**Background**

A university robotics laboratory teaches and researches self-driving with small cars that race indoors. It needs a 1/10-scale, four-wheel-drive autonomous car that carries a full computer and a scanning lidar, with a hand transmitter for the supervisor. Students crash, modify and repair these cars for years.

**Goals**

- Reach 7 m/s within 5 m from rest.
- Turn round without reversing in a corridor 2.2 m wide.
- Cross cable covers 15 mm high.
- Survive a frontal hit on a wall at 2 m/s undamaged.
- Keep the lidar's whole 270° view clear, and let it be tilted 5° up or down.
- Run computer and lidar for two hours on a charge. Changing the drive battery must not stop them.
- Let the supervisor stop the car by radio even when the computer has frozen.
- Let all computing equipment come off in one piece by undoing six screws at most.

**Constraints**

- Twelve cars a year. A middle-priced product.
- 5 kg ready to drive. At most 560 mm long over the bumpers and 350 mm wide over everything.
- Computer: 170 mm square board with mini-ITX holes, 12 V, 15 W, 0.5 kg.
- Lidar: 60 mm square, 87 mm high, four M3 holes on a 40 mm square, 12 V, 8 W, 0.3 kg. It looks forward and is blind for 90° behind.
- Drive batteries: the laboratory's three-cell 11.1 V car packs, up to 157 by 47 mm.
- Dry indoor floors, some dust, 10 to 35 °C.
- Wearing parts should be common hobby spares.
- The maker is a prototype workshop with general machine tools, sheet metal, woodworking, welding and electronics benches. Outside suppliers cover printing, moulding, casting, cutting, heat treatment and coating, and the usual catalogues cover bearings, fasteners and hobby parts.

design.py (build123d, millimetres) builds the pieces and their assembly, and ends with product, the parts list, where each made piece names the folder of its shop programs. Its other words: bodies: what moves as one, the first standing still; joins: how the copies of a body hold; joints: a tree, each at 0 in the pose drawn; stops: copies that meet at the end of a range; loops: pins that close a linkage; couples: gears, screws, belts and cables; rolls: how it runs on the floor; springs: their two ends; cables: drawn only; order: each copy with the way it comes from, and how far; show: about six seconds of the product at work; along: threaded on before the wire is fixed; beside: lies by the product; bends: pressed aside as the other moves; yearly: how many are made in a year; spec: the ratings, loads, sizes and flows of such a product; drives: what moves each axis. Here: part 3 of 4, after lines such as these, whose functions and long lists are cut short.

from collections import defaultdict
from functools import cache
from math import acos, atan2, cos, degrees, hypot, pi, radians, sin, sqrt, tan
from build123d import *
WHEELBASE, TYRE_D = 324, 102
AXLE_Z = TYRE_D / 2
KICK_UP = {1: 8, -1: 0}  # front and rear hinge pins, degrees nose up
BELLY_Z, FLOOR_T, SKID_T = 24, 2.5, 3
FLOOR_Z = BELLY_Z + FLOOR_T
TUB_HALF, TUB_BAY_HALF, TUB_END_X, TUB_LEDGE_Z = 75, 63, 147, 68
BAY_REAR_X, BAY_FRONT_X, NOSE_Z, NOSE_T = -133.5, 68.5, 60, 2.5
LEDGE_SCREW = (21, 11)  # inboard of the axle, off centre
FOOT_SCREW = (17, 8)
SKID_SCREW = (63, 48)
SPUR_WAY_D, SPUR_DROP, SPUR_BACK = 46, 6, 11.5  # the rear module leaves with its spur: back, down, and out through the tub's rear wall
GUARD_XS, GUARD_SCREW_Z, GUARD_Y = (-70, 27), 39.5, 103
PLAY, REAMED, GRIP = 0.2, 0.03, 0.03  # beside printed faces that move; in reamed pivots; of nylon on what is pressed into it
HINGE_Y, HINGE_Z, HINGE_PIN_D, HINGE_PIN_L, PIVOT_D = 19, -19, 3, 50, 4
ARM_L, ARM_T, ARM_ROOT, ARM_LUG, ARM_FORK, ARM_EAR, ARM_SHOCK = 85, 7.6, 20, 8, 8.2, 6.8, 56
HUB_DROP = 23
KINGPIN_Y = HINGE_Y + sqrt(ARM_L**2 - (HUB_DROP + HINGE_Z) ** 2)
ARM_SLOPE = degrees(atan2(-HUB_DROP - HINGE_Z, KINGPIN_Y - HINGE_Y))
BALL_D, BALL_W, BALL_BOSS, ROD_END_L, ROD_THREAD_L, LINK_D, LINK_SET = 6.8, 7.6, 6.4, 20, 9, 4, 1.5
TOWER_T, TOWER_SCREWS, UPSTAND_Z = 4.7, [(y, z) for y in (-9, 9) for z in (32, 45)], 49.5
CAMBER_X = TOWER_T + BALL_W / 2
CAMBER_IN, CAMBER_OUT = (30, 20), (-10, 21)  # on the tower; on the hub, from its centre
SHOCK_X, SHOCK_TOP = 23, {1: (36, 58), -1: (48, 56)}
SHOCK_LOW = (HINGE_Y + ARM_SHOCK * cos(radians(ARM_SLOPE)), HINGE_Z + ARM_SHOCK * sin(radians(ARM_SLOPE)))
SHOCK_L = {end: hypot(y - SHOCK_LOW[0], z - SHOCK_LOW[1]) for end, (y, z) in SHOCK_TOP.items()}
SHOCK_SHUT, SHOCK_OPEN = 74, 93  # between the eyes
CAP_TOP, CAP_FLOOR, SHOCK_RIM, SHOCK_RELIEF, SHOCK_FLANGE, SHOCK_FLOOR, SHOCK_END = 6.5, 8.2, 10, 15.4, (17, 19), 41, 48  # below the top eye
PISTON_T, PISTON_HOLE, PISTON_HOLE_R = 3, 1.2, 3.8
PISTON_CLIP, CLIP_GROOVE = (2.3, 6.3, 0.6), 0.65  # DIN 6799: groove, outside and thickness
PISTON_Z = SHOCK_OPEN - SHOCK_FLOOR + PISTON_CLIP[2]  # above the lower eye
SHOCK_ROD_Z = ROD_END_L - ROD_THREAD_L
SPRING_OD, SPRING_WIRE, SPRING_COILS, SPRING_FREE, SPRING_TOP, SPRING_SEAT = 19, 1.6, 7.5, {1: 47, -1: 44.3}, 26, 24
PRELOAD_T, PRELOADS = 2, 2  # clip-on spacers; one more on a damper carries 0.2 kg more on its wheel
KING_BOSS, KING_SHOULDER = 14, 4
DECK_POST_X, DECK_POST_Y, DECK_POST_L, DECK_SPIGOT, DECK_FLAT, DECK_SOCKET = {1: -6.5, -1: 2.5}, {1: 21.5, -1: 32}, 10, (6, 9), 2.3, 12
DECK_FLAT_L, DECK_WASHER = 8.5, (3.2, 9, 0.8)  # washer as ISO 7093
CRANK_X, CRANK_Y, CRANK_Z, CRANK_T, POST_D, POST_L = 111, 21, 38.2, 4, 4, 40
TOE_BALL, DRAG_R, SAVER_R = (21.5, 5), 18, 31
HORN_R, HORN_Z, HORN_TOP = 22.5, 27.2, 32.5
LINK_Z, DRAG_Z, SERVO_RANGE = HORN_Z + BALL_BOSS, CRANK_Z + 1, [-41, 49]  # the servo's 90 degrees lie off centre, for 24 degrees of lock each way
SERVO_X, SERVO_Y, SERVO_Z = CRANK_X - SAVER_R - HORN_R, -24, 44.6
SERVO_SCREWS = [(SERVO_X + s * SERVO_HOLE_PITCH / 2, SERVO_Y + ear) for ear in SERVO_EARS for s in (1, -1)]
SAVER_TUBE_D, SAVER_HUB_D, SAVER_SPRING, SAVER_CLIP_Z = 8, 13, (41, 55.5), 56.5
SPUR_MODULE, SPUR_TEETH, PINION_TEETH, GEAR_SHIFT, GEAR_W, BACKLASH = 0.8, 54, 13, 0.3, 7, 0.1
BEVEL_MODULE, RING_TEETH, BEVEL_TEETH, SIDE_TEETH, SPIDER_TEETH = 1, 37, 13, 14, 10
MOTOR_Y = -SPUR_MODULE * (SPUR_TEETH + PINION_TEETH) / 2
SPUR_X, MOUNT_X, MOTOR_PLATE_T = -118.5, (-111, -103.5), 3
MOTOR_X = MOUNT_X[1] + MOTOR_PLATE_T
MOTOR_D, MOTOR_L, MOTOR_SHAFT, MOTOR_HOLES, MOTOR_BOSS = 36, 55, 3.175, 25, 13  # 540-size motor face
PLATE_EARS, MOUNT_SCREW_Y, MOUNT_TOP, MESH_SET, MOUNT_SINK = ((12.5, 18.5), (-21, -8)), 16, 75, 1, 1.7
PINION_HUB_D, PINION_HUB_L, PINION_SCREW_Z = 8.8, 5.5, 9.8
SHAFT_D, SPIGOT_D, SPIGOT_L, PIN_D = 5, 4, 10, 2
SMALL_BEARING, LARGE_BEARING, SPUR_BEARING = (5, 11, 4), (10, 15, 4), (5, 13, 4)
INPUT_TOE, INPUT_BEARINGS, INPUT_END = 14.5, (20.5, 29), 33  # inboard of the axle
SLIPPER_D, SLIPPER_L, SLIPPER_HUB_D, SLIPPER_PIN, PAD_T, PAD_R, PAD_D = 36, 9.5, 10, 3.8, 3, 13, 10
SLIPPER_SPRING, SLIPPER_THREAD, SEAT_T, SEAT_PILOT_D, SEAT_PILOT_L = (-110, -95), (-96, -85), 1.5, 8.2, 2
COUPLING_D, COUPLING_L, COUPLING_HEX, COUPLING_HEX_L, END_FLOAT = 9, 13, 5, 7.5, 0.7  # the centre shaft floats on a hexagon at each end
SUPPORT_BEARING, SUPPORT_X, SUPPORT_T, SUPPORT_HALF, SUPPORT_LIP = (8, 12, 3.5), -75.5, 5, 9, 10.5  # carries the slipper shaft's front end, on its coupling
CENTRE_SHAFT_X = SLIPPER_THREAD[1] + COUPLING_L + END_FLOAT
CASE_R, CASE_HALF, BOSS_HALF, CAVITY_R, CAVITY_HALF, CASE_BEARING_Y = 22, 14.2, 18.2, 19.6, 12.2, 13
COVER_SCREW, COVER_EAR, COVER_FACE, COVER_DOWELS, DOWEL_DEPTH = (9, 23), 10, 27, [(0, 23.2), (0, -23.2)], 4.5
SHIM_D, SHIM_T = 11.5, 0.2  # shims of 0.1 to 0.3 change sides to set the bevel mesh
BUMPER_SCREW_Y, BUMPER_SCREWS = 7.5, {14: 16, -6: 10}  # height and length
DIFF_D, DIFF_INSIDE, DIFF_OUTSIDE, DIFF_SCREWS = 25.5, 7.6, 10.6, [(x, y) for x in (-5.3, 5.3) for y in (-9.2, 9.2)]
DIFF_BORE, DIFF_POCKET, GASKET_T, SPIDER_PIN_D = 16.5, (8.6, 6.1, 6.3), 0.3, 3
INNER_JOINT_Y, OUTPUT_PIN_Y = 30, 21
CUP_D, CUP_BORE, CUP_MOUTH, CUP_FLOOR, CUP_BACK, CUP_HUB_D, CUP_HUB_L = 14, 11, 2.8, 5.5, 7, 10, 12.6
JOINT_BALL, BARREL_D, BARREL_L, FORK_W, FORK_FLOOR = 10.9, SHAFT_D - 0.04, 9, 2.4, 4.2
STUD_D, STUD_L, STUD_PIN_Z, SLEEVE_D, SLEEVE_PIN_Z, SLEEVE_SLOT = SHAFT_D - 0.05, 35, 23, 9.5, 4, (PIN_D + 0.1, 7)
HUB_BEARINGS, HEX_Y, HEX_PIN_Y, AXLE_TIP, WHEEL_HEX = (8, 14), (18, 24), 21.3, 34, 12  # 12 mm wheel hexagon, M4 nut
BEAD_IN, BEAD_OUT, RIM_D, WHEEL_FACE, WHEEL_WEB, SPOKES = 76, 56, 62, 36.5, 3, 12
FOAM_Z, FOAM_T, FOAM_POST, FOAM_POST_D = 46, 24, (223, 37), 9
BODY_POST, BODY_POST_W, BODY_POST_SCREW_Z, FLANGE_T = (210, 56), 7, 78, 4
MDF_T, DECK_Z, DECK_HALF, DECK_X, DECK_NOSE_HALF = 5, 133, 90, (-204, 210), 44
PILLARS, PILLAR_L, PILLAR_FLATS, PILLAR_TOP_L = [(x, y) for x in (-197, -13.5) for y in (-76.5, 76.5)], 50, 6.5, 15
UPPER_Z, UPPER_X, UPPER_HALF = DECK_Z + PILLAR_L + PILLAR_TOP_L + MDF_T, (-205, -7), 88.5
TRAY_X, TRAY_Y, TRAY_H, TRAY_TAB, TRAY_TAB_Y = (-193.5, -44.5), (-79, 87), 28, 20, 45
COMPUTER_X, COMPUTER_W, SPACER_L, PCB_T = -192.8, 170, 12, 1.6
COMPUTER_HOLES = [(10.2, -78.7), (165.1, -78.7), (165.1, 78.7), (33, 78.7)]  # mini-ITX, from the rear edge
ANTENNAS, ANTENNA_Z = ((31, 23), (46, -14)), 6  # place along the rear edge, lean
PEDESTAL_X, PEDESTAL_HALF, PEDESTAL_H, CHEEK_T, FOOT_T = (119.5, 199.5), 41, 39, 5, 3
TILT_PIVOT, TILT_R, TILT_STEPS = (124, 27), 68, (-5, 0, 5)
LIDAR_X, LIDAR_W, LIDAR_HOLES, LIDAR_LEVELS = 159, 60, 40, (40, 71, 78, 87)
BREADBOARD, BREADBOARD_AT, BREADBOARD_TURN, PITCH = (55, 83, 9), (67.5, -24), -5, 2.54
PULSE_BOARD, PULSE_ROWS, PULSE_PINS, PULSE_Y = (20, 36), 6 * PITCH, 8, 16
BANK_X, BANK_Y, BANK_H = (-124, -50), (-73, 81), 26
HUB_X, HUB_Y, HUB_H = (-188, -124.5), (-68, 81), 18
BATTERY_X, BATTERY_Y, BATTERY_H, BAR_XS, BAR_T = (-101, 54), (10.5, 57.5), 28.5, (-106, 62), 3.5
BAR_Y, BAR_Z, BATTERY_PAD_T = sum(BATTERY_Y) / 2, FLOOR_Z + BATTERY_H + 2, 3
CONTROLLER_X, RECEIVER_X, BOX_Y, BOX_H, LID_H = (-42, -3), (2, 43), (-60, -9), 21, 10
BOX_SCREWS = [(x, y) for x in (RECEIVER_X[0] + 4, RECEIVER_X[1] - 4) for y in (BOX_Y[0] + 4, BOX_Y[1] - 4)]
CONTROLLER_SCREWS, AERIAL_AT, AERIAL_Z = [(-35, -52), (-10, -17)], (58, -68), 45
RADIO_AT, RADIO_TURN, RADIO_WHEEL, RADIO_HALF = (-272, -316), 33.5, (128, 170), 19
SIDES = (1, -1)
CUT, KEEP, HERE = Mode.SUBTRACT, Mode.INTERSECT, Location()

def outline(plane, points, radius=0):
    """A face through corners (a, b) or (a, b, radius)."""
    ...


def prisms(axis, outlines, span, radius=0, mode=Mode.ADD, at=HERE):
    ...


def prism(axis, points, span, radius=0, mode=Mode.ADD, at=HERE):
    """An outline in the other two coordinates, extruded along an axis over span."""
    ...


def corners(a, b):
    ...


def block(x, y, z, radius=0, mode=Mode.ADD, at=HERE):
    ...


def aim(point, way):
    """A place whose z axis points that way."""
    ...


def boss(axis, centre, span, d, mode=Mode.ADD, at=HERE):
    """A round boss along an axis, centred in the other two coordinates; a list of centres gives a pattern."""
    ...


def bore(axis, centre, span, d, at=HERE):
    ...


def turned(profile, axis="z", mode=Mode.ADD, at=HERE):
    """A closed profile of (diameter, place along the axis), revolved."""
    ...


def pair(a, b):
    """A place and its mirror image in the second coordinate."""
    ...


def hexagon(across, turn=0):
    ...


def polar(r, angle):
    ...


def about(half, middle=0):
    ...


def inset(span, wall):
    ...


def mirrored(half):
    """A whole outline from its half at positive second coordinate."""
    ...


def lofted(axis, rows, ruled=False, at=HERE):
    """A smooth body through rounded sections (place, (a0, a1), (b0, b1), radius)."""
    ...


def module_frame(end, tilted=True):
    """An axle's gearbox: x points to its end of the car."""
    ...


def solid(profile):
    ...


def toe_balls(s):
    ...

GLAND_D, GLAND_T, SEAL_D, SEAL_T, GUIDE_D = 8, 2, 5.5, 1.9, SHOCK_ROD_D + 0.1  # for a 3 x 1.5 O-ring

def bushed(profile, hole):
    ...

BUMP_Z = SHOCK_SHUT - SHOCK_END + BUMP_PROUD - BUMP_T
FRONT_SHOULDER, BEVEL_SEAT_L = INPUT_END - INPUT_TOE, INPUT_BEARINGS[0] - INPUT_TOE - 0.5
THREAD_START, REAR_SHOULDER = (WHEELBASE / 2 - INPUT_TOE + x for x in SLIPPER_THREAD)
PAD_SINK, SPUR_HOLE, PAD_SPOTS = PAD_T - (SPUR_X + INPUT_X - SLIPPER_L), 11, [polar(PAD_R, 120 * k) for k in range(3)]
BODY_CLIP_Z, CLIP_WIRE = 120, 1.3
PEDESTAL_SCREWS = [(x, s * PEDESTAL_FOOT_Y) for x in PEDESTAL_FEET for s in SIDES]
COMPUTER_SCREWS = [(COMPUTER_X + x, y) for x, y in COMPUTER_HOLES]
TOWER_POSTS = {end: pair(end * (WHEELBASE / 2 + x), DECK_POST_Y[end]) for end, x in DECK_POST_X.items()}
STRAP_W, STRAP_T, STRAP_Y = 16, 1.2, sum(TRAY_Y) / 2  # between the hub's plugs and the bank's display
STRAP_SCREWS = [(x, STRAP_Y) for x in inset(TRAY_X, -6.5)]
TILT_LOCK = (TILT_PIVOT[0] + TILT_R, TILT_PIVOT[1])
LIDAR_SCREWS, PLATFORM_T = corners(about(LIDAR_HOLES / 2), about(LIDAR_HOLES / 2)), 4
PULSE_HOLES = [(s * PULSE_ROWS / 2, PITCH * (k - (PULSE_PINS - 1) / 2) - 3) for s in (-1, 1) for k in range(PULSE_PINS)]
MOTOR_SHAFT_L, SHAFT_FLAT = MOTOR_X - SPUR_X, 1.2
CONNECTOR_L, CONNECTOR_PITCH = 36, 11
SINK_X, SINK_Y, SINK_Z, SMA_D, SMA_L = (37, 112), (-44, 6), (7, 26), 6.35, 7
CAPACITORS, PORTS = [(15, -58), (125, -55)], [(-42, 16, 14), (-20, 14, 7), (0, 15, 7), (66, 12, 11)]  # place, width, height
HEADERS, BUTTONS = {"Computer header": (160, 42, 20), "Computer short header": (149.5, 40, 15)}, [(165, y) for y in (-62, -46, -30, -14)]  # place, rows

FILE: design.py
@cache
def make_computer_ports():
    with BuildPart() as ports:
        block((0, 12), (PORTS[0][0], PORTS[2][0]), (PCB_T, PCB_T + 0.5))
        for y, wide, high in PORTS[:3]:
            block((0, 20), about(wide / 2, y), (PCB_T, PCB_T + high), 0.5)
            block((0, 9), about(6, y), about(2.23, PCB_T + 3.5), 0, CUT)  # USB A mouth, whose springs grip the 12 x 4.5 plug
    return ports.part


@cache
def make_computer_jack():
    y, wide, high = PORTS[3]
    with BuildPart() as jack:
        block((0, 14), about(wide / 2, y), (PCB_T, PCB_T + high))
        bore("x", (y, PCB_T + 6), (0, 9), 5.5)  # 5.5 x 2.5 barrel jack
    return jack.part


@cache
def make_computer_capacitor():
    return bushed([(10.4, 0), (10.4, 2), (9.4, 2.5), (10, 3), (10, 12, 0.8)], 0)


ANTENNA_ELBOW = 22


@cache
def make_antenna():
    """Screws on along x and stands up z."""
    with BuildPart() as whip:
        turned(solid([(9.5, -ANTENNA_ELBOW - 4), (9.5, -1.5), (SMA_D, -1.5), (SMA_D, -SMA_L)]), "x")
        boss("z", (-ANTENNA_ELBOW, 0), (0, 26), 7.5)
        loft([outline(Plane.XY.offset(z), corners(about(a, -ANTENNA_ELBOW), about(b)), r) for z, a, b, r in
              ((22, 4.5, 4.5, 3.2), (42, 8.5, 4, 3.2), (134, 8, 3.3, 3), (139, 6.5, 2.8, 2.5), (142, 3, 1.8, 1.5))], ruled=True)
    return whip.part


LIDAR_LEADS, LIDAR_GLAND_L = ((-8, 5), (12, 11)), 5  # supply and data


@cache
def make_lidar_base():
    top, half = LIDAR_LEVELS[0], LIDAR_W / 2
    with BuildPart() as base:
        block(about(half), about(half), (0, top), 3)
        chamfer(base.faces().sort_by(Axis.Z)[-1].edges(), 2.5)
        bore("z", corners(about(half - 3.5), about(half - 3.5)), (top - 4, top), 6)
        bore("z", corners(about(half - 1), about(half - 1)), (19, 24), 6)
        boss("z", corners(about(half - 3.5), about(half - 3.5)), (top - 4, top - 2.6), 4.5)  # screw heads
        boss("z", corners(about(half - 2.3), about(half - 2.3)), (19, 20.5), 2.4)
        for y, z in LIDAR_LEADS:
            turned(solid([(9, -half), (9, -half - 2), (6.5, -half - LIDAR_GLAND_L)]), "x", at=Pos(0, y, z))
        bore("z", LIDAR_SCREWS, (0, 6), 3)
        bore("z", (0, 0), (top - 12, top), 8.1)
    return base.part


@cache
def make_lidar_window():
    low, high = LIDAR_LEVELS[:2]
    with BuildPart() as window:
        turned(solid([(51, low), (49, high)]))
        block((-26, -17), about(17), (low, high), 3)
        bore("z", (0, 0), (low, high), 44)
    return window.part


def lidar_crown(span):
    boss("z", (0, 0), span, 55)
    block(about(23.5), about(23.5), span, 4)
    boss("z", corners(about(18.5), about(18.5)), span, 16)


@cache
def make_lidar_band():
    with BuildPart() as band:
        lidar_crown(LIDAR_LEVELS[1:3])
    return band.part


@cache
def make_lidar_cap():
    low, high = LIDAR_LEVELS[2:]
    with BuildPart() as cap:
        lidar_crown((low, high - 3))
        loft([outline(Plane.XY.offset(z), corners(about(half), about(half)), r) for z, half, r in ((high - 3.5, 26, 8), (high - 1.2, 25.3, 8), (high, 23, 7))], ruled=True)
        bore("z", corners(about(19.5), about(19.5)), (high - 3, high), 6.5)
        boss("z", corners(about(19.5), about(19.5)), (high - 3, high - 1.2), 4.5)  # screw heads
        prisms("z", [[(x + a, y + b) for a, b in hexagon(2)] for x, y in corners(about(19.5), about(19.5))], (high - 2.4, high), mode=CUT)
    return cap.part


@cache
def make_lidar_mirror():
    low = LIDAR_LEVELS[0]
    with BuildPart() as mirror_head:
        turned(solid([(8, low - 12), (8, low + 1), (26, low + 1), (26, low + 29)]))
        prism("y", [(-14, low + 30), (14, low + 2), (14, low + 30)], about(14), mode=CUT)
    return mirror_head.part


FIRST_ROW = PULSE_Y + PULSE_HOLES[0][1]
BOARD_SEAT, BOARD_SHIFT, MICRO_Z = BREADBOARD[2] + PITCH, PITCH / 2, 1.3
IMU_ROW, JUMPERS, RAILS = -9, [(-4, -4), (-2, -15), (4, -4), (3, -15)], {6: 21, 7: 24}  # plugs of speed controller, receiver, servo and receiver


def contact(column, row):
    """Columns 1 to 5 of a row are one strip, and -1 to -5 another; 6 is a 6 V rail and 7 a ground rail. The pulse board stands in rows 0 to 7."""
    return column / abs(column) * RAILS.get(abs(column), (abs(column) + 0.5) * PITCH), FIRST_ROW + row * PITCH


@cache
def make_breadboard():
    wide, long, high = BREADBOARD
    with BuildPart() as board:
        block(about(wide / 2), about(long / 2), (0, high), 1)
        prisms("z", [corners(about(w, x), about(long / 2)) for x, w in ((0, 1.2), (-17.5, 0.4), (17.5, 0.4))], (high - 2, high), mode=CUT)
        prisms("z", [corners(about(0.5, x), about(long / 2 - 3)) for rail in RAILS.values() for x in about(rail)], (high - 1, high), mode=CUT)  # rows of contacts
        prisms("z", [corners((s * 3, s * 15), about(0.3, FIRST_ROW + PITCH * k)) for s in SIDES for k in range(-16, 13)], (high - 6, high), mode=CUT)  # clips for 0.64 square pins
    return board.part


@cache
def make_pin_header():
    with BuildPart() as header:
        block(about(PITCH / 2), about(PULSE_PINS * PITCH / 2), (-PITCH, 0))
        prisms("z", [corners(about(0.32), about(0.32, PITCH * (k - (PULSE_PINS - 1) / 2))) for k in range(PULSE_PINS)], (-PITCH - 5.5, 3))
    return header.part


@cache
def make_inertial_module():
    with BuildPart() as module:
        block(about(10.5), about(7), (PITCH, PITCH + PCB_T))
        prisms("z", [corners(about(PITCH / 2, x), about(2.5 * PITCH)) for x in about(PULSE_ROWS / 2)], (0, PITCH))
        prisms("z", [corners(about(0.32, x), about(0.32, PITCH * k)) for x in about(PULSE_ROWS / 2) for k in range(-2, 3)], (-5.5, 0))
        block(about(6), about(5.5), (PITCH + PCB_T, PITCH + 5), 0.5)
    return module.part


@cache
def make_jumper_plug():
    with BuildPart() as plug:
        block(about(PITCH / 2), about(1.5 * PITCH), (0, 14))
        prisms("z", [corners(about(0.32), about(0.32, PITCH * k)) for k in (-1, 0, 1)], (-5.5, 0))
    return plug.part


BANK_JACKS, JACK_Z, HUB_PORT, HUB_MOUTHS = (-58, 60), 22.3, (-175, 13), (-42, -22, 25, 45)


@cache
def make_power_bank():
    with BuildPart() as bank:
        block(BANK_X, BANK_Y, (0, BANK_H), 7)
        chamfer(bank.edges().filter_by(Plane.XY), 1.2)
        for z, start, end in ((BANK_H / 2 - 0.3, -1, 0.4), (BANK_H - 0.4, 4, 4.5)):  # seams of the two shells and of the top panel
            with BuildSketch(Plane.XY.offset(z)):
                add(outline(Plane.XY, corners(inset(BANK_X, start), inset(BANK_Y, start)), 7 - start))
                add(outline(Plane.XY, corners(inset(BANK_X, end), inset(BANK_Y, end)), 7 - end), mode=CUT)
            extrude(amount=0.6, dir=(0, 0, 1), mode=CUT)
        block(about(9, -95), about(9, 33), (BANK_H - 0.6, BANK_H), 1, CUT)
        bore("x", [(y, JACK_Z) for y in BANK_JACKS], (BANK_X[0], BANK_X[0] + 9), 5.5)  # 5.5 barrel jacks
    return bank.part


@cache
def make_bank_display():
    with BuildPart() as display:
        block(about(9, -95), about(9, 33), (BANK_H - 0.6, BANK_H), 1)
    return display.part


@cache
def make_usb_hub():
    with BuildPart() as hub:
        block(HUB_X, HUB_Y, (0, HUB_H), 4)
        chamfer(hub.edges().filter_by(Plane.XY), 1)
        block(about(0.3, HUB_X[0] + 15), HUB_Y, (HUB_H - 0.4, HUB_H), 0, CUT)
        block(about(4, HUB_PORT[0]), (HUB_Y[0], HUB_Y[0] + 8), about(3.58, HUB_PORT[1]), 0, CUT)  # USB B mouth
        prisms("x", [corners(about(6, y), about(2.23, HUB_PORT[1] - 2)) for y in HUB_MOUTHS], (HUB_X[0], HUB_X[0] + 9), mode=CUT)  # USB A mouths
    return hub.part


def relief(start, length, d):
    """The ribbed tail of a moulded plug, along z."""
    turned(solid([(d - 1.4 * k / 4 - cut, start + length * (k + f) / 4) for k in range(4) for cut, f in ((0, 0), (0, 0.55), (1.4, 0.6), (1.4, 0.95))]))


@cache
def make_barrel_plug():
    """Plugs have their shoulder on z = 0 and their lead up z."""
    with BuildPart() as plug:
        turned(solid([(5.5, -9), (5.5, 0), (8.4, 0), (8.4, 14), (7.2, 22)]))
        relief(22, 12, 7)
    return plug.part


@cache
def make_usb_b_plug():
    with BuildPart() as plug:
        block(about(4), about(3.6), (-8, 0))
        block(about(6.5), about(6), (0, 25), 2)
        relief(25, 11, 9)
    return plug.part


@cache
def make_usb_a_plug():
    with BuildPart() as plug:
        block(about(6), about(2.25), (-9, 0))
        block(about(7.5), about(3.8), (0, 20), 1.5)
        relief(20, 8, 7)
    return plug.part


@cache
def make_micro_plug():
    with BuildPart() as plug:
        block(about(3.45), about(0.9), (-5, 0))
        block(about(5.5), about(3.2), (0, 17), 2)
        relief(17, 8, 6)
    return plug.part


@cache
def make_micro_socket():
    """Lies as its plug does; the mouth is USB micro B."""
    with BuildPart() as socket:
        block(about(3.75), about(MICRO_Z), (-5.6, -0.5))
        block(about(3.45), about(0.88), (-5, 0), 0, CUT)
    return socket.part


@cache
def make_inline_connector():
    with BuildPart() as connector:
        block(about(7), about(4.5), (-24, 2), 1)
        block(about(6), about(3.6), (2, 22), 1)
        block(about(2), (3, 6.5), (-6, 10))
    return connector.part

# ---------------------------------------------------------------- Bought: transmitter, x along its foot, controls toward -y
@cache
def make_transmitter_foot():
    with BuildPart() as foot:
        lofted("x", [(1, about(24), (2, 18), 3), (12, about(25.5), (2, 22), 6), (48, about(27.5), (2, 27), 9), (100, about(27.5), (2, 27), 10), (135, about(23), (2, 24), 9), (155, about(17), (2, 19), 6)])
        prism("z", mirrored([(0, 26, 3), (48, 29.4, 200), (120, 29, 120), (157, 19, 5)]), (0, 15))
        block((72, 146), about(15), (25.2, 30), 4, CUT)  # recess of the label
    return foot.part


@cache
def make_transmitter_grip():
    with BuildPart() as grip:
        lofted("z", [(14, (9, 66), about(21), 17), (32, (13, 60), about(19), 16), (52, (18, 62), about(17.5), 15), (74, (29, 68), about(16.5), 14), (92, (39, 77), about(16.5), 14),
                     (112, (45, 87), about(17), 14), (126, (45, 89), about(17), 13), (144, (38, 92), about(16), 11)])
        lofted("z", [(-6, (-27, 14), about(14), 12), (0, (-33, 37), about(19.5), 15), (3, (-31, 38), about(19.5), 15), (20, (-4, 33), about(14), 12)], True, Pos(60, 0, 90) * Rot(0, -32, 0))  # finger rest
    return grip.part


@cache
def make_transmitter_head():
    half = RADIO_HALF
    with BuildPart() as head:
        lofted("x", [(19, about(half - 6), (161, 173), 4), (31, about(half - 2), (139, 178), 6), (48, about(half), (133, 184), 7), (85, about(half), (134, 195), 7), (116, about(half), (140, 207), 9),
                     (150, about(half), (143, 207), 9), (174, about(half), (149, 201), 8), (190, about(half - 2), (155, 194), 7)])
    return head.part


RADIO_KNOBS, RADIO_BUTTONS, BUTTON_L = [(44, 153), (64, 153)], [(54, 188), (68, 193)], 9


@cache
def make_transmitter_shell():
    with BuildPart() as shell:
        add([make_transmitter_foot(), make_transmitter_grip(), make_transmitter_head()])
        with BuildLine(Plane.XZ) as loop:  # carrying loop
            Spline((23, 166), (29, 184), (44, 199), (64, 208), (88, 211), (114, 208), (142, 200))
        with BuildSketch(Plane(loop.line @ 0, x_dir=(0, 1, 0), z_dir=loop.line % 0)):
            RectangleRounded(17, 6.5, 2.8)
        sweep()
        prism("y", [(156, 148), (155, 135, 1), (164, 136, 1), (177, 153)], about(RADIO_HALF - 4))
        boss("y", RADIO_WHEEL, (-RADIO_HALF - 5, 0), 55)
        prism("y", [(32, 144), (94, 146), (92, 163), (34, 161)], (-RADIO_HALF - 1.5, 0), 3)
        prisms("y", [corners((79, 87), (150, 159)), corners((35, 42), (165, 172))], (-RADIO_HALF - 4, 0), 1)  # switches
        prisms("y", [[(94, 137), (100, 137), (100, 120), (109, 103), (106, 101), (96, 110)], [(103, 141), (110, 141), (124, 116), (123, 108), (120, 108), (118, 118)]], about(5))  # trigger
        prism("y", [(69, 131), (77, 131), (76, 103), (68, 103)], (-RADIO_HALF - 2, -12), 3, CUT)
        for x, z in RADIO_BUTTONS:
            bore("z", (x, -12), (z - BUTTON_L + 3, z + 3), 6)
    return shell.part


@cache
def make_transmitter_tyre():
    return bushed([(49, 0), (51, 3), (51, 21), (47, 25)], 41)


@cache
def make_transmitter_wheel():
    with BuildPart() as wheel:
        turned([(0, 0), (41, 0), (41, 25), (38, 25), (38, 17), (12, 17), (10, 25), (0, 25.5)])
        prisms("z", [[polar(r, 72 * k + 18 + s * a) for r, a in ((4, -8), (19.6, 8), (19.6, 14), (4, 26))] for k in range(5) for s in SIDES], (21, 24))
    return wheel.part


@cache
def make_transmitter_knob():
    with BuildPart() as knob:
        turned(solid([(11.5, 0), (10, 8, 1)]))
        bore("z", [polar(6, 30 * k) for k in range(12)], (1, 8), 1.8)
        block((0, 4.5), about(0.4), (7.5, 8), 0, CUT)  # its pointer
    return knob.part


@cache
def make_transmitter_button():
    return bushed([(6, 0), (6, BUTTON_L, 1.2)], 0)


@cache
def make_transmitter_switch():
    with BuildPart() as switch:
        prism("y", [(69, 131), (77, 131), (76, 103), (68, 103)], (-RADIO_HALF - 2, -12), 3)
        prism("y", corners((69.3, 76.5), (123, 129)), (-RADIO_HALF - 5, -RADIO_HALF), 2)
    return switch.part


# ---------------------------------------------------------------- Where each copy stands, how it moves and how it goes in
PLACES, PLACE_OF, BODIES = defaultdict(list), {}, defaultdict(list, frame=[])
JOINS, JOINTS, LOOPS, COUPLES, STOPS, SPRINGS, BENDS, WHEELS = [], [], [], [], [], [], [], []
X, Y, Z = Vector(1, 0, 0), Vector(0, 1, 0), Vector(0, 0, 1)
END_NAME, SIDE_NAME = {1: "front", -1: "rear"}, {1: "left", -1: "right"}


def put(piece, place, body="frame"):
    PLACES[piece].append(place)
    name = f"{piece}-{len(PLACES[piece])}"
    PLACE_OF[name] = place
    BODIES[body].append(name)
    return name


PINS = {"Hinge pin": (HINGE_PIN_D, HINGE_PIN_L), "Spider pin": (SPIDER_PIN_D, 24), "Bellcrank post": (POST_D, POST_L), "Cross pin": (PIN_D, CUP_D), "Shaft pin": (PIN_D, 10), "Cover dowel": (PIN_D, 8),
        "Wheel pin": (PIN_D, WHEEL_HEX)}


def dowel(piece, centre, axis, body="frame"):
    return put(piece, aim(centre, axis) * Pos(0, 0, -PINS[piece][1] / 2), body)


def facing(point, z, x):
    return Plane(point, x_dir=x, z_dir=z).location


def spot(frame, *point):
    return (frame * Pos(*point)).position


def way(frame, vector):
    return spot(frame, *vector) - frame.position


def step(copies, direction=None, travel=60):
    copies = [copies] if isinstance(copies, str) else list(copies)
    return {"put": copies} if direction is None else {"put": copies, "from": direction, "travel": travel}


def group(name, steps, direction, travel=120):
    return [{"group": name, "steps": steps}, step("@" + name, direction, travel)]


def driven(piece, frame, points, head, body="frame", travel=25):
    """Screws whose heads bear at points and face that way."""
    return step([put(piece, frame * aim(p, head), body) for p in points], way(frame, head), travel)


def join(kind, first, *others):
    JOINS.extend([first, other, kind] for other in others)


def joint(name, on, at, axis, kind="hinge", **more):
    JOINTS.append({"name": name, "type": kind, "on": on, "moves": name, "at": at, "axis": axis, **more})


def bearing(size, place, fixed, turning, seat=None):
    rings = [put(f"{size} bearing outer ring", place, fixed), put(f"{size} bearing inner ring", place, turning)]
    if seat:
        join("press", seat, rings[0])
    return rings


def rod_end(centre, toward, pin, link, host):
    shank = (toward - centre).normalized()
    return [put("Rod end", facing(centre, shank, pin - shank * pin.dot(shank)), link), put("Hollow ball", aim(centre, pin), host)]


def link(piece, name, a, b):
    """A rod with two ball ends, each (centre, way of its screw's head, body that the ball is screwed to): its steps, and its two screws."""
    run = (b[0] - a[0]).normalized()
    steps = [step(put(piece, facing((a[0] + b[0]) / 2, run, run.cross(X if abs(run.X) < 0.9 else Y)), name)),
             step(rod_end(a[0], b[0], a[1], name, a[2]), -run, 15), step(rod_end(b[0], a[0], b[1], name, b[2]), run, 15)]
    return steps, [driven("Screw 3x14", HERE, [centre + head * BALL_W / 2], head, host) for centre, head, host in (a, b)]


def differential(end):
    """The steps that build it, then its ring gear and its cup, each with its place."""
    frame, name = module_frame(end), f"{END_NAME[end]} differential"
    centre, ring_side, inboard, ahead = frame.position, way(frame, Y), way(frame, -X), way(frame, X) * end
    toward_ring, toward_cup = facing(centre, ring_side, inboard), facing(centre, -ring_side, inboard)
    cup, ring = put("Differential cup", toward_cup, name), put("Ring gear", toward_ring, name)
    gears = {s: put("Side gear", facing(centre, Y * s, ahead), f"{END_NAME[end]} {SIDE_NAME[s]} output") for s in SIDES}
    spiders = [put("Spider gear", facing(centre, ahead * s, Y), f"{END_NAME[end]} spider {k}") for k, s in enumerate(SIDES, 1)]
    pin = dowel("Spider pin", centre, ahead, name)
    seals = [put("Output seal", place * Pos(0, 0, DIFF_INSIDE + 1.15), name) for place in (toward_cup, toward_ring)]
    gasket = put("Differential gasket", toward_cup * Pos(0, 0, -DIFF_INSIDE), name)
    join("press", cup, pin)
    joint(name, "frame", centre, Y)
    for k, s in enumerate(SIDES, 1):
        joint(f"{END_NAME[end]} {SIDE_NAME[s]} output", name, centre, Y)
        joint(f"{END_NAME[end]} spider {k}", name, centre, ahead * s)
        COUPLES.append({"follows": f"{END_NAME[end]} spider {k}", "drive": f"{END_NAME[end]} left output", "ratio": -SIDE_TEETH / SPIDER_TEETH, "between": [spiders[k - 1], gears[1]]})
    COUPLES.append({"follows": f"{END_NAME[end]} right output", "drive": f"{END_NAME[end]} spider 1", "ratio": SPIDER_TEETH / SIDE_TEETH, "between": [gears[-1], spiders[0]]})
    steps = [step(cup), step(seals[0], ring_side), step(gears[-end], ring_side), step(spiders, ring_side), step(pin, ahead), step(gears[end], ring_side), step(gasket, ring_side, 30),
             *group(f"{name} lid", [step(ring), step(seals[1], -ring_side)], ring_side, 60),
             driven("Differential screw", toward_ring, [(x, y, DIFF_OUTSIDE - 1) for x, y in DIFF_SCREWS], Z, name)]
    return steps, (ring, toward_ring), (cup, toward_cup)


def cardan(name, centre, cup, out, ahead, up):
    """The cross that joins a half shaft to its cup."""
    barrel, pin = put("Cross barrel", facing(centre, up, ahead), name), dowel("Cross pin", centre, ahead, name)
    join("press", barrel, pin)
    return [step(barrel, up, 20), step(cup, out, 30), step(pin, ahead, 25)]


def half_shaft(place, body, sleeved):
    """One end of a drive shaft with the pin that drives the sleeve."""
    shaft, pin = put("Half shaft", place, body), dowel("Shaft pin", spot(place, 0, 0, STUD_PIN_Z), way(place, Y), body)
    join("press", shaft, pin)
    sleeve = [step(put("Shaft sleeve", place * Pos(0, 0, STUD_PIN_Z - SLEEVE_PIN_Z), body), way(place, Z), 25)] if sleeved else []
    return [step(shaft), *sleeve, step(pin, way(place, Y), 15)]


def arm_angle(end, length):
    reach = hypot(SHOCK_TOP[end][0] - HINGE_Y, SHOCK_TOP[end][1] - HINGE_Z)
    opening = lambda side: degrees(acos((reach**2 + ARM_SHOCK**2 - side**2) / (2 * reach * ARM_SHOCK)))
    return opening(SHOCK_L[end]) - opening(length)


def damper(end, s, frame, name):
    top, low, pin = spot(frame, SHOCK_X, s * SHOCK_TOP[end][0], SHOCK_TOP[end][1]), spot(frame, SHOCK_X, s * SHOCK_LOW[0], SHOCK_LOW[1]), way(frame, X)
    up, case, plunger = (top - low).normalized(), f"{name} damper", f"{name} damper rod"
    above, below = facing(top, up, pin), facing(low, up, pin)
    body, cap, bladder, collar = (put(piece, above, case) for piece in ("Shock body", "Shock cap", "Shock bladder", "Shock collar"))
    gland, seal = put("Shock gland", above * Pos(0, 0, -SHOCK_END), case), put("Rod seal", above * Pos(0, 0, GLAND_T + 0.75 - SHOCK_END), case)
    shaft, piston, seat = put("Shock rod", below * Pos(0, 0, SHOCK_ROD_Z), plunger), put("Shock piston", below * Pos(0, 0, PISTON_Z), plunger), put("Spring seat", below, plunger)
    clips = [put("Piston clip", below * Pos(0, 0, PISTON_Z + z), plunger) for z in (-PISTON_CLIP[2], PISTON_T)]
    oil, bump = put("Damper oil", above, case), put("Bump stop", below * Pos(0, 0, BUMP_Z), plunger)
    spacers = [put("Preload spacer", facing(top - up * (SHOCK_FLANGE[1] + PRELOAD_T * (k + 1)), up, -pin), case) for k in range(PRELOADS)]
    BENDS.append([bump, body])
    spring = put(f"{END_NAME[end].title()} spring", below * Pos(0, 0, SPRING_SEAT), case)
    join("press", body, gland)
    join("press", shaft, bump)
    joint(case, "frame", top, pin)
    joint(plunger, case, low, -up, "slide", range=[SHOCK_SHUT - SHOCK_L[end], SHOCK_OPEN - SHOCK_L[end]])
    LOOPS.append({"between": [plunger, f"{name} arm"], "at": low, "axis": pin})
    SPRINGS.append({"copy": spring, "from": [case, top - up * SPRING_TOP], "to": [plunger, low + up * SPRING_SEAT]})
    STOPS.extend([{"joint": f"{name} arm", "at": arm_angle(end, SHOCK_SHUT), "between": [seat, body]}, {"joint": f"{name} arm", "at": arm_angle(end, SHOCK_OPEN), "between": [clips[0], body]}])
    steps = [step(body), step(seal, -up, 20), step(gland, -up, 20), *group(plunger, [step(shaft), step(clips[0], -pin, 10), step(piston, up, 15), step(clips[1], -pin, 10)], up, 70),
             step(oil, up, 15), step(bladder, up, 15), step(cap, up, 20), *[step(spacer, -up) for spacer in spacers], step(collar, -up), step(spring, -up), step(bump, -up), step(seat, -up),
             step(rod_end(low, top, pin, plunger, f"{name} arm"), -up, 25)]
    return [*group(case, steps, pin, 60), driven("Shock screw", HERE, [top - pin * BALL_W / 2], pin), driven("Screw 3x14", HERE, [low + pin * BALL_W / 2], pin, f"{name} arm")]


def corner(end, s):
    """The steps of one corner: its arm, its inner half shaft, all that follows the tower, and its wheel."""
    name, out = f"{END_NAME[end]} {SIDE_NAME[s]}", Y * s
    frame = Pos(end * WHEELBASE / 2, 0, AXLE_Z) * Rot(0, -KICK_UP[end], 0)
    pin, up, centre, inner = way(frame, X), way(frame, Z), spot(frame, 0, s * KINGPIN_Y, 0), spot(frame, 0, s * INNER_JOINT_Y, 0)
    arm, carrier, wheel, output = (f"{name} {part}" for part in ("arm", "carrier", "wheel", "output"))
    hub_body = f"{name} knuckle" if end > 0 else carrier
    root, foot = spot(frame, 0, s * HINGE_Y, HINGE_Z), centre - up * HUB_DROP
    arm_steps = [step(dowel("Hinge pin", root, pin), pin * end, 60), step(put("Arm", Pos(root) * Rot(0, -KICK_UP[end], 0) * Rot(90 - s * (90 - ARM_SLOPE), 0, 0), arm), pin * end, 70)]
    joint(arm, "frame", root, pin * s, range=[arm_angle(end, SHOCK_OPEN), arm_angle(end, SHOCK_SHUT)], lifted=True, holds_by="load")  # the road moves it against its spring
    joint(carrier, arm, foot, pin)
    # half shaft
    cup_place = facing(inner, -out, pin * s)
    cup, cup_pin = put("Drive cup", cup_place, output), driven("Drive pin", cup_place, [(0, CUP_HUB_D / 2, INNER_JOINT_Y - OUTPUT_PIN_Y)], Y, output, 45)
    shaft_steps = [*group(f"{name} inner shaft", half_shaft(facing(inner, out, pin), f"{name} half shaft", True) + cardan(f"{name} inner cross", inner, cup, -out, pin, up), out, 40), cup_pin]
    spin = facing(centre, out, pin)
    axle, hexagon_hub, hex_pin = put("Stub axle", spin, wheel), put("Wheel hexagon", spin, wheel), dowel("Wheel pin", centre + out * HEX_PIN_Y, pin, wheel)  # the wheel keeps the pin in
    axle_steps = half_shaft(facing(centre, -out, pin), f"{name} plunge", False) + cardan(f"{name} outer cross", centre, axle, out, pin, up)
    # hub
    upright_frame = facing(centre, up, pin * s)
    hub = put("Knuckle", facing(centre, up * s, pin), hub_body) if end > 0 else put("Rear hub", upright_frame, carrier)
    rings = [bearing("Small", aim(centre + out * y, out), hub_body, wheel, hub) for y in HUB_BEARINGS]
    hub_steps = [step(hub), step(rings[0], -out, 30), step(put("Axle spacer", spin * Pos(0, 0, HUB_BEARINGS[0] + SMALL_BEARING[2]), wheel), out, 20), step(rings[1], out, 20)]
    if end > 0:
        hub_steps += [step(put("Caster block", upright_frame, carrier), -out, 40), *[driven("Pivot screw", HERE, [centre + up * k * KING_BOSS], up * k, hub_body) for k in SIDES]]
        joint(hub_body, carrier, centre, up)
    hub_steps += [*group(f"{name} axle", axle_steps, -out, 70), step(hex_pin, pin, 25), step(hexagon_hub, out, 25)]
    joint(wheel, hub_body, centre, Y)
    joint(f"{name} inner cross", output, inner, pin)
    joint(f"{name} half shaft", f"{name} inner cross", inner, up)
    joint(f"{name} plunge", f"{name} half shaft", centre, out, "slide")
    joint(f"{name} outer cross", wheel, centre, pin)
    LOOPS.extend({"between": [f"{name} plunge", f"{name} outer cross"], "at": centre + up * k * (BARREL_L / 2 - 1), "axis": up} for k in SIDES)  # one for each ear of the yoke
    # camber link
    near, far = spot(frame, end * CAMBER_X, s * CAMBER_IN[0], CAMBER_IN[1]), spot(frame, end * CAMBER_X, s * (KINGPIN_Y + CAMBER_OUT[0]), CAMBER_OUT[1])
    link_steps, link_screws = link("Camber rod", f"{name} camber link", (near, pin * end, "frame"), (far, pin * end, carrier))
    joint(f"{name} camber link", "frame", near, pin)
    LOOPS.append({"between": [f"{name} camber link", carrier], "at": far, "axis": pin})
    rest = [*group(f"{name} hub", hub_steps, out, 70), driven("Screw pin", HERE, [foot + pin * (ARM_FORK + ARM_EAR)], pin, arm, 40), *group(f"{name} camber link", link_steps, pin * end, 50), *link_screws,
            *damper(end, s, frame, name)]
    rim, tyre, insert = put("Wheel", spin, wheel), put("Tyre", facing(centre, out, X), wheel), put("Tyre insert", spin, wheel)
    join("glue", rim, tyre)
    WHEELS.append([wheel, tyre])
    wheel_steps = [*group(wheel, [step(rim), step(insert, out), step(tyre, out)], out), step(put("Wheel nut", spin * Pos(0, 0, HEX_Y[1] + WHEEL_WEB), wheel), out, 25)]
    return arm_steps, shaft_steps, rest, wheel_steps


def slipper(shaft):
    """The steps that stack plate, spur, spring and nut on the rear input shaft."""
    body = "centre shaft"
    plate_place = shaft * Pos(0, 0, FRONT_SHOULDER)
    plate, spur = put("Slipper plate", plate_place, body), put("Spur gear", along_shaft(SPUR_X, side=Y), body)
    pads = [put("Slipper pad", along_shaft(SPUR_X, side=Y) * Pos(x, y, PAD_SINK - PAD_T), body) for x, y in PAD_SPOTS]
    support = put("Spur bearing", along_shaft(SPUR_X + GEAR_W - SPUR_BEARING[2]), body)
    join("press", spur, support, *pads)
    return [step(plate, X, 60), driven("Drive pin", plate_place, [(SLIPPER_HUB_D / 2, 0, SLIPPER_PIN)], X, body), *group("spur", [step(spur), step(pads, -X, 10), step(support, X, 10)], X, 50),
            step(put("Slipper seat", along_shaft(SLIPPER_SPRING[0] - SEAT_T), body), X, 45), step(put("Slipper spring", along_shaft(SLIPPER_SPRING[0]), body), X, 45),
            step(put("Slipper seat", facing((SLIPPER_SPRING[1] + SEAT_T, 0, AXLE_Z), -X, Z), body), X, 30), step(put("Slipper nut", along_shaft(SLIPPER_SPRING[1] + SEAT_T), body), X, 30)]


PINION_TURN = {1: KICK_UP[1] * RING_TEETH / BEVEL_TEETH + 360 * 10 / BEVEL_TEETH, -1: 0}  # in mesh, and with the hexagons of both couplings in line


def axle_module(end):
    """The steps that build one end of the car aside and screw it to the tub, and those that fit its wheels later."""
    frame, level, name = module_frame(end), module_frame(end, False), END_NAME[end]
    outward, inboard = way(frame, X), way(level, -X)
    case, cover, dowels = put(f"{name.title()} bulkhead", frame), put("Gearbox cover", frame), [dowel("Cover dowel", spot(frame, 0, *p), outward) for p in COVER_DOWELS]
    pinion_place = facing(level.position, inboard, way(level, Y)) * Rot(0, 0, PINION_TURN[end])
    shaft_place = pinion_place * Pos(0, 0, INPUT_TOE)
    coupling_place = shaft_place * Pos(0, 0, FRONT_SHOULDER if end > 0 else REAR_SHOULDER)
    shaft, pinion = put("Front input shaft" if end > 0 else "Slipper shaft", shaft_place, "centre shaft"), put("Bevel pinion", pinion_place, "centre shaft")
    join("press", shaft, pinion)
    join("press", case, *dowels)
    inputs = [bearing("Small", aim(spot(level, -x, 0, 0), inboard), "frame", "centre shaft", case) for x in INPUT_BEARINGS]
    spacer = put("Input spacer", pinion_place * Pos(0, 0, INPUT_BEARINGS[0] + SMALL_BEARING[2]), "centre shaft")
    steps, *journals = differential(end)
    for part, place in journals:
        rings = bearing("Large", place * Pos(0, 0, CASE_BEARING_Y), "frame", f"{name} differential")  # the cover's screws close the split seat on the outer ring
        join("press", part, rings[1])
        steps += [step(put("Mesh shim", place * Pos(0, 0, CASE_BEARING_Y - SHIM_T), f"{name} differential"), way(place, Z), 20), step(rings, way(place, Z), 20)]
    COUPLES.append({"follows": f"{name} differential", "drive": "centre shaft", "ratio": BEVEL_TEETH / RING_TEETH, "between": [journals[0][0], pinion]})
    arms, shafts, rest, wheels = (first + second for first, second in zip(*[corner(end, s) for s in SIDES]))
    plate = put(f"{name.title()} tower", frame)
    steps = [step(case), step(dowels, outward, 15), step(inputs[0], -inboard), step(spacer, inboard), step(inputs[1], inboard), *group(f"{name} input", [step(shaft), step(pinion, -inboard, 20)], -inboard),
             *(slipper(shaft_place) if end < 0 else []), step(put("Shaft coupling", coupling_place, "centre shaft"), inboard, 20), driven("Drive pin", coupling_place, [(COUPLING_D / 2, 0, SPIGOT_L / 2)], X, "centre shaft"),
             *group(f"{name} differential", steps, -inboard, 60), *arms, step(cover, outward),
             driven("Screw 3x16", frame, [(COVER_EAR, s * COVER_SCREW[0], z) for s in SIDES for z in about(COVER_SCREW[1])], X, travel=40), *shafts,
             step(plate, outward), driven("Screw 3x12", frame, [(TOWER_T, *p) for p in TOWER_SCREWS], X), *rest]
    way_out = [[150, 0, 0]] if end > 0 else [[-SPUR_BACK, 0, 0], [0, 0, -SPUR_DROP], [-150, 0, 0]]
    ledge = [(end * (WHEELBASE / 2 - LEDGE_SCREW[0]), s * LEDGE_SCREW[1], TUB_LEDGE_Z + NOSE_T) for s in SIDES]
    return [{"group": f"{name} module", "steps": steps}, {"put": [f"@{name} module"], "path": way_out}, driven("Screw 3x10", HERE, ledge, Z)], wheels


def along_shaft(x, y=0, side=Z):
    return facing((x, y, AXLE_Z), X, side)


def centre_drive():
    """Motor and centre shaft, which go in between the rear module and the front one."""
    body = "centre shaft"
    stator, rotor = put("Motor stator", along_shaft(MOTOR_X, MOTOR_Y, Y)), put("Motor rotor", along_shaft(MOTOR_X, MOTOR_Y, -Y), "motor")
    pinion = put("Motor pinion", along_shaft(SPUR_X, MOTOR_Y, -Y), "motor")
    joint(body, "frame", Vector(0, 0, AXLE_Z), X)
    joint("motor", "frame", Vector(MOTOR_X, MOTOR_Y, AXLE_Z), X)
    COUPLES.append({"follows": "motor", "drive": body, "ratio": -SPUR_TEETH / PINION_TEETH, "between": [pinion, "Spur gear-1"]})
    motor = [step([stator, rotor]), step(put("Motor plate", along_shaft(MOUNT_X[1], MOTOR_Y, Y)), -X, 30),
             driven("Button screw M3x8", HERE, [(MOUNT_X[1], MOTOR_Y, z) for z in about(MOTOR_HOLES / 2, AXLE_Z)], -X), step(pinion, -X, 30),
             driven("Set screw", HERE, [(SPUR_X + PINION_SCREW_Z, MOTOR_Y - SHAFT_FLAT - 3, AXLE_Z)], -Y, "motor"),
             step(put("Motor mount", HERE), -X, 30), driven("Screw 3x10", HERE, [(MOTOR_X, MOTOR_Y + y, AXLE_Z + z) for y, z in PLATE_EARS], X, travel=15)]
    middle = sum(MOUNT_X) / 2
    skid = [*pair(middle, MOUNT_SCREW_Y), *pair(FOOT_SCREW[0] - WHEELBASE / 2, FOOT_SCREW[1])]
    return [{"group": "motor", "steps": motor}, {"put": ["@motor"], "path": [[0, -2, 0], [0, 0, 70]]},  # lowered beside the spur, then slid into mesh
            step(put("Rear skid", HERE), -Z, 15), driven("Screw 3x10", HERE, [(*p, BELLY_Z - SKID_T + MOUNT_SINK) for p in skid[:2]], -Z), driven("Sunk screw 3x10", HERE, [(*p, BELLY_Z - SKID_T) for p in skid[2:]], -Z),
            step(put("Gear hood", HERE), Z, 40), driven("Screw 3x8", HERE, [(middle, 0, MOUNT_TOP + 2)], Z), step(put("Centre shaft", along_shaft(CENTRE_SHAFT_X, side=Y), body), X, 240)]


def steering():
    """The steps that fit the servo, and those that fit the linkage from below."""
    inverted = facing((SERVO_X, SERVO_Y, SERVO_Z), -Z, Y)
    servo = [step([put("Servo case", inverted), put("Servo output", inverted, "servo")], Z), driven("Screw 3x10", HERE, [(*p, SERVO_Z) for p in SERVO_SCREWS], Z, travel=40)]
    pivots = {s: Pos(CRANK_X, s * CRANK_Y) for s in SIDES}
    posts = [put("Bellcrank post", place * Pos(0, 0, BELLY_Z - 1)) for place in pivots.values()]
    left, right = "left bellcrank", "right bellcrank"
    saver, crank = put("Saver arm", pivots[1], left), put("Left bellcrank", pivots[1], left)
    steps = [step(saver), step(crank, Z, 40), step(put("Saver spring", pivots[1] * Pos(0, 0, SAVER_SPRING[0]), left), Z, 30),
             step(put("Saver washer", pivots[1] * Pos(0, 0, SAVER_SPRING[1]), left), Z, 15), step(put("Saver clip", pivots[1] * Pos(0, 0, SAVER_CLIP_Z), left), -X, 15),
             step(put("Drag link", Pos(CRANK_X - DRAG_R, 0, DRAG_Z + PLAY), "drag link"), Z, 40), step(put("Right bellcrank", pivots[-1], right), -Z, 40),
             *[driven("Pivot screw", place, [(-DRAG_R, 0, DRAG_Z)], Z, f"{SIDE_NAME[s]} bellcrank") for s, place in pivots.items()]]
    joint("servo", "frame", inverted.position, Z, range=SERVO_RANGE)
    for s, place in pivots.items():
        joint(f"{SIDE_NAME[s]} bellcrank", "frame", spot(place, 0, 0, CRANK_Z), Z)
    joint("drag link", left, spot(pivots[1], -DRAG_R, 0, DRAG_Z + 2), Z)
    LOOPS.append({"between": ["drag link", right], "at": spot(pivots[-1], -DRAG_R, 0, DRAG_Z + 2), "axis": Z})
    near, far = (Vector(CRANK_X - SAVER_R, y, LINK_Z + BALL_W / 2) for y in (SERVO_Y, CRANK_Y))
    link_steps, screws = link("Servo rod", "servo link", (near, Z, "servo"), (far, Z, left))
    joint("servo link", "servo", near, Z)
    LOOPS.append({"between": ["servo link", left], "at": far, "axis": Z})
    steps += [*group("servo link", link_steps, Z, 40), screws[1], step(put("Servo horn", Pos(SERVO_X, SERVO_Y), "servo"), -Z, 20), screws[0]]
    last = [driven("Button screw M3x6", HERE, [(SERVO_X, SERVO_Y, HORN_Z)], -Z, "servo")]
    for s in SIDES:
        name, (near, far) = f"{SIDE_NAME[s]} toe link", toe_balls(s)
        link_steps, screws = link("Toe rod", name, (near, Z, f"{SIDE_NAME[s]} bellcrank"), (far, way(module_frame(1), -Z), f"front {SIDE_NAME[s]} knuckle"))
        joint(name, f"{SIDE_NAME[s]} bellcrank", near, (far - near).normalized(), "ball")
        LOOPS.append({"between": [name, f"front {SIDE_NAME[s]} knuckle"], "at": far, "type": "ball"})
        steps += [*group(name, link_steps, Z, 40), screws[0]]
        last.append(screws[1])
    skid = [*pair(*SKID_SCREW), *pair(WHEELBASE / 2 - FOOT_SCREW[0], FOOT_SCREW[1])]
    return servo, [step(posts, -Z), *group("steering", steps, -Z, 70), *last, step(put("Front skid", HERE), -Z, 30), driven("Sunk screw 3x10", HERE, [(*p, BELLY_Z - SKID_T) for p in skid], -Z)]


CONNECTOR = Pos(-38, 27, 84)
FUSE, BALANCE = CONNECTOR * Pos(-36, -CONNECTOR_PITCH / 2 - 2, 0), Pos(-78, 49, 72)


def tub_fittings(tub):
    floor = Pos(0, 0, FLOOR_Z)
    box, receiver, aerial = put("Receiver box", floor), put("Receiver", floor * Pos(0, 0, 1.6)), put("Aerial tube", Pos(*AERIAL_AT, AERIAL_Z))
    bar_place, inserts = Pos(0, BAR_Y, BAR_Z), [put("Insert", Pos(x, BAR_Y, BAR_Z)) for x in BAR_XS]
    bar, pad = put("Battery bar", bar_place), put("Battery pad", bar_place * Pos(0, 0, -BATTERY_PAD_T))
    join("glue", box, receiver)  # by adhesive tape
    join("glue", tub, aerial)
    cushion = put("Battery cushion", facing((BAR_XS[1] - 5, BAR_Y, FLOOR_Z + BATTERY_H / 2), -X, Y))
    join("glue", bar, pad)
    join("glue", tub, cushion)
    join("press", tub, *inserts)  # knurled, and melted in
    steps = [step([put("Speed controller", floor), put("Controller fins", floor)], Z), driven("Sunk screw M3x6", HERE, [(*p, BELLY_Z) for p in CONTROLLER_SCREWS], -Z),
             step(box, Z), driven("Sunk screw 3x10", HERE, [(*p, BELLY_Z) for p in BOX_SCREWS[::3]], -Z), step(receiver, Z), step(put("Receiver lid", floor * Pos(0, 0, BOX_H)), Z),
             driven("Screw 3x10", floor, [(*p, BOX_H + 3) for p in BOX_SCREWS], Z), step(aerial, Z, 40), step(inserts, Z, 15), step(cushion, Z, 40), step(put("Drive battery", floor), Z),
             *group("battery bar", [step(bar), step(pad, -Z, 10)], Z, 40), driven("Thumb screw", bar_place, [(x, 0, BAR_T) for x in BAR_XS], Z),
             step([put("Battery connector", CONNECTOR), put("Drive fuse", FUSE), put("Balance plug", BALANCE)], Z, 20)]
    for s in SIDES:
        steps += [step(put("Side guard", Pos(sum(GUARD_XS) / 2, 0) * Rot(0, 0, 90 - 90 * s)), Y * s, 30), driven("Screw 3x16", HERE, [(x, s * 85, GUARD_SCREW_Z) for x in GUARD_XS], Y * s)]
    return steps


def bumpers():
    steps = []
    for end, piece, place in ((-1, "Rear bumper", module_frame(-1)), (1, "Bumper carrier", HERE)):
        frame = module_frame(end)
        steps += [step(put(piece, place), way(frame, X)), *[driven(f"Screw 3x{length}", frame, [(COVER_FACE + FLANGE_T, y, z) for y in about(BUMPER_SCREW_Y)], X) for z, length in BUMPER_SCREWS.items()]]
    steps += [step(put("Foam bumper", Pos(0, 0, FOAM_Z)), Z), step(put("Bumper plate", HERE), Z), driven("Screw 3x10", HERE, [(*p, FOAM_Z + FOAM_T + 2.2) for p in pair(*FOAM_POST)], Z)]
    for s in SIDES:
        steps += [step(put("Body post", Pos(BODY_POST[0], s * BODY_POST[1])), Z, 30), driven("Screw 3x16", HERE, [(BODY_POST[0], s * (BODY_POST[1] + 6), BODY_POST_SCREW_Z)], Y * s)]
    clip = put("Body clip", Pos(*BODY_POST, BODY_CLIP_Z) * Rot(0, 0, 180))
    join("clamp", clip, "Body post-1")
    return [*steps, step(clip, Y, 20)]


BREAD = Pos(*BREADBOARD_AT, DECK_Z) * Rot(0, 0, BREADBOARD_TURN)
MICRO = BREAD * facing((BOARD_SHIFT, PULSE_Y + PULSE_BOARD[1] / 2 + 1, BOARD_SEAT + PCB_T + MICRO_Z), Y, X)
BOARD = Pos(COMPUTER_X, 0, DECK_Z + SPACER_L)
LIDAR = Pos(LIDAR_X, 0, DECK_Z + PEDESTAL_H)

def lower_deck():
    under, level = DECK_Z - MDF_T, Pos(0, 0, DECK_Z)
    deck = put("Lower deck", Pos(0, 0, under))
    posts = [(end, x, y) for end in SIDES for x, y in TOWER_POSTS[end]]
    steps = [step([put("Deck post", Pos(x, y, under - DECK_POST_L) * Rot(0, 0, 90 - 90 * end)) for end, x, y in posts], Z, 15)]
    steps += [driven("Button screw M3x8", HERE, [(x + end * DECK_SOCKET / 2, y, under - DECK_POST_L - DECK_SPIGOT[1] / 2) for x, y in TOWER_POSTS[end]], X * end, travel=15) for end in SIDES]
    steps += group("deck", [step(deck), step([put("Pillar", level * Pos(*p)) for p in PILLARS], Z, 20), step([put("Computer spacer", level * Pos(*p)) for p in COMPUTER_SCREWS], Z, 20),
                            driven("Pan screw M3x12", HERE, [(*p, under) for p in PILLARS], -Z), driven("Pan screw M3x10", HERE, [(*p, under) for p in COMPUTER_SCREWS], -Z),
                            step([put("Left cheek", level), put("Right cheek", level)], Z, 20), driven("Pan screw M3x14", level, [(*p, FOOT_T) for p in PEDESTAL_SCREWS], Z, travel=50),
                            step([put("Lock nut", aim((*p, under), -Z)) for p in PEDESTAL_SCREWS], -Z, 15)], Z)
    steps += [step([put("Deck washer", level * Pos(x, y)) for _, x, y in posts], Z, 50), driven("Pan screw M3x12", level, [(x, y, DECK_WASHER[2]) for _, x, y in posts], Z, travel=50)]
    computer = [put(f"Computer {part}", BOARD) for part in ("board", "sink", "ports", "jack")] + [put(name, BOARD * Pos(x, y)) for name, (x, y, _) in HEADERS.items()]
    computer += [put("Computer fan", BOARD * Pos(sum(SINK_X) / 2, sum(SINK_Y) / 2, SINK_Z[1] - 5)), *[put("Computer capacitor", BOARD * Pos(*p, PCB_T)) for p in CAPACITORS]]
    antennas = [put("Antenna", BOARD * Pos(0, y, ANTENNA_Z) * Rot(lean, 0, 0)) for y, lean in ANTENNAS]
    steps += [step(computer, Z), driven("Pan screw M3x6", BOARD, [(*p, PCB_T) for p in COMPUTER_HOLES], Z), step(antennas, -X, 20)]
    lidar = [*[put(f"Lidar {part}", LIDAR) for part in ("base", "window", "band", "cap")], put("Lidar mirror", LIDAR, "lidar mirror")]
    joint("lidar mirror", "frame", spot(LIDAR, 0, 0, LIDAR_LEVELS[0]), Z)
    steps += group("lidar", [step(put("Lidar platform", level)), step(lidar, Z, 20), driven("Pan screw M3x8", LIDAR, [(*p, -PLATFORM_T) for p in LIDAR_SCREWS], -Z)], Z, 60)
    steps += [driven("Pedestal screw", level, [(x, s * PEDESTAL_HALF, z) for x, z in (TILT_PIVOT, TILT_LOCK)], Y * s) for s in SIDES]  # the front screws change holes to tilt the lidar; it has no joint
    bread, seat = put("Breadboard", BREAD), BREAD * Pos(BOARD_SHIFT, PULSE_Y, BOARD_SEAT)
    board, headers = put("Pulse board", seat), [put("Pin header", seat * Pos(x, PULSE_HOLES[0][1] + (PULSE_PINS - 1) * PITCH / 2)) for x in about(PULSE_ROWS / 2)]
    module, jumpers = put("Inertial module", BREAD * Pos(BOARD_SHIFT, contact(1, IMU_ROW)[1], BREADBOARD[2])), [put("Jumper plug", BREAD * Pos(*contact(*p), BREADBOARD[2])) for p in JUMPERS]
    join("glue", deck, bread)  # by its adhesive pad
    join("solder", board, *headers)
    join("press", bread, *headers, module, *jumpers)  # here and at every plug, contact springs grip
    plugs = [put("USB A plug", BOARD * facing((0, PORTS[0][0], PCB_T + 3.5), -X, Y)), put("Barrel plug", BOARD * aim((0, PORTS[3][0], PCB_T + 6), -X))]
    join("press", computer[2], plugs[0])
    join("press", computer[3], plugs[1])
    socket, micro = put("Micro socket", MICRO), put("Micro plug", MICRO)
    join("solder", board, socket)
    join("press", socket, micro)
    return [*steps, step(bread, Z, 20), *group("pulse board", [step(board), step(socket, Z, 10), step(headers, -Z, 15)], Z, 25), step([module, *jumpers], Z, 25), step(plugs, -X, 20), step(micro, way(BREAD, Y), 15)]


def upper_deck():
    level, middle = Pos(0, 0, UPPER_Z), (sum(TRAY_X) / 2, sum(TRAY_Y) / 2)
    deck = put("Upper deck", level * Pos(0, 0, -MDF_T))
    ends = [put("Tray end", facing((x, middle[1], UPPER_Z), X, Y)) for x in (TRAY_X[0], TRAY_X[1] - MDF_T)]
    sides = [put("Tray side", facing((middle[0], y, UPPER_Z), -Y, X)) for y in (TRAY_Y[0] + MDF_T, TRAY_Y[1])]
    bank, hub = [put("Power bank", level), put("Bank display", level)], put("USB hub", level)
    supply = [put("Barrel plug", level * aim((BANK_X[0], y, JACK_Z), -X)) for y in BANK_JACKS]
    uplink = put("USB B plug", level * facing((HUB_PORT[0], HUB_Y[0], HUB_PORT[1]), -Y, X))
    data = [put("USB A plug", level * facing((HUB_X[0], y, HUB_PORT[1] - 2), -X, Y)) for y in HUB_MOUTHS[:2]]
    join("glue", deck, *ends, *sides)
    for wall in ends:
        join("glue", wall, *sides)
    strap, foam = put("Tray strap", level), put("Strap foam", level)
    join("glue", strap, foam)
    join("rests", bank[0], deck)  # the strap holds both down, through its foam
    join("rests", hub, deck)
    join("press", bank[0], *supply)
    join("press", hub, uplink, *data)
    return [step([put("Pillar top", Pos(*p, DECK_Z + PILLAR_L)) for p in PILLARS], Z, 20), step(deck, Z, 110), driven("Pan screw M3x10", level, [(*p, 0) for p in PILLARS], Z), step(ends, Z, 20),
            step(sides[0], -Y, 20), step(sides[1], Y, 20), step(bank, Z, 40), step(hub, Z, 40), step(supply, -X, 15), step(uplink, -Y, 25), step(data, -X, 20),
            *group("tray strap", [step(strap), step(foam, -Z, 10)], Z, 40), step([put("Deck washer", level * Pos(*p, STRAP_T)) for p in STRAP_SCREWS], Z, 15),
            driven("Pan screw M3x12", level, [(*p, STRAP_T + DECK_WASHER[2]) for p in STRAP_SCREWS], Z), step([put("Lock nut", aim((*p, UPPER_Z - MDF_T), -Z)) for p in STRAP_SCREWS], -Z, 15)]


def transmitter():
    place = Pos(*RADIO_AT) * Rot(0, 0, RADIO_TURN)
    wheel = place * facing((RADIO_WHEEL[0], -RADIO_HALF - 5, RADIO_WHEEL[1]), -Y, X)
    return [put("Transmitter shell", place), put("Transmitter switch", place), put("Transmitter tyre", wheel), put("Transmitter wheel", wheel),
            *[put("Transmitter knob", place * aim((x, -RADIO_HALF - 1.5, z), -Y)) for x, z in RADIO_KNOBS], *[put("Transmitter button", place * Pos(x, -12, z - BUTTON_L + 3)) for x, z in RADIO_BUTTONS]]


TUB = put("Tub", HERE)
(REAR, REAR_WHEELS), (FRONT, FRONT_WHEELS) = axle_module(-1), axle_module(1)
DRIVE, (SERVO, LINKAGE) = centre_drive(), steering()
RADIO, INLINE = transmitter(), Pos(-256, -85, 180) * Rot(0, 33, 0) * Rot(0, 0, 135)
SUPPORT = bearing("Support", along_shaft(SUPPORT_X), "frame", "centre shaft", TUB)
ORDER = [step(TUB), step(SUPPORT, -X, 20), *REAR, *DRIVE, *SERVO, *FRONT, *LINKAGE, *tub_fittings(TUB), *bumpers(), *REAR_WHEELS, *FRONT_WHEELS, *lower_deck(), *upper_deck(),
         step(put("Inline connector", INLINE), -X, 20), step(RADIO, Z, 20)]
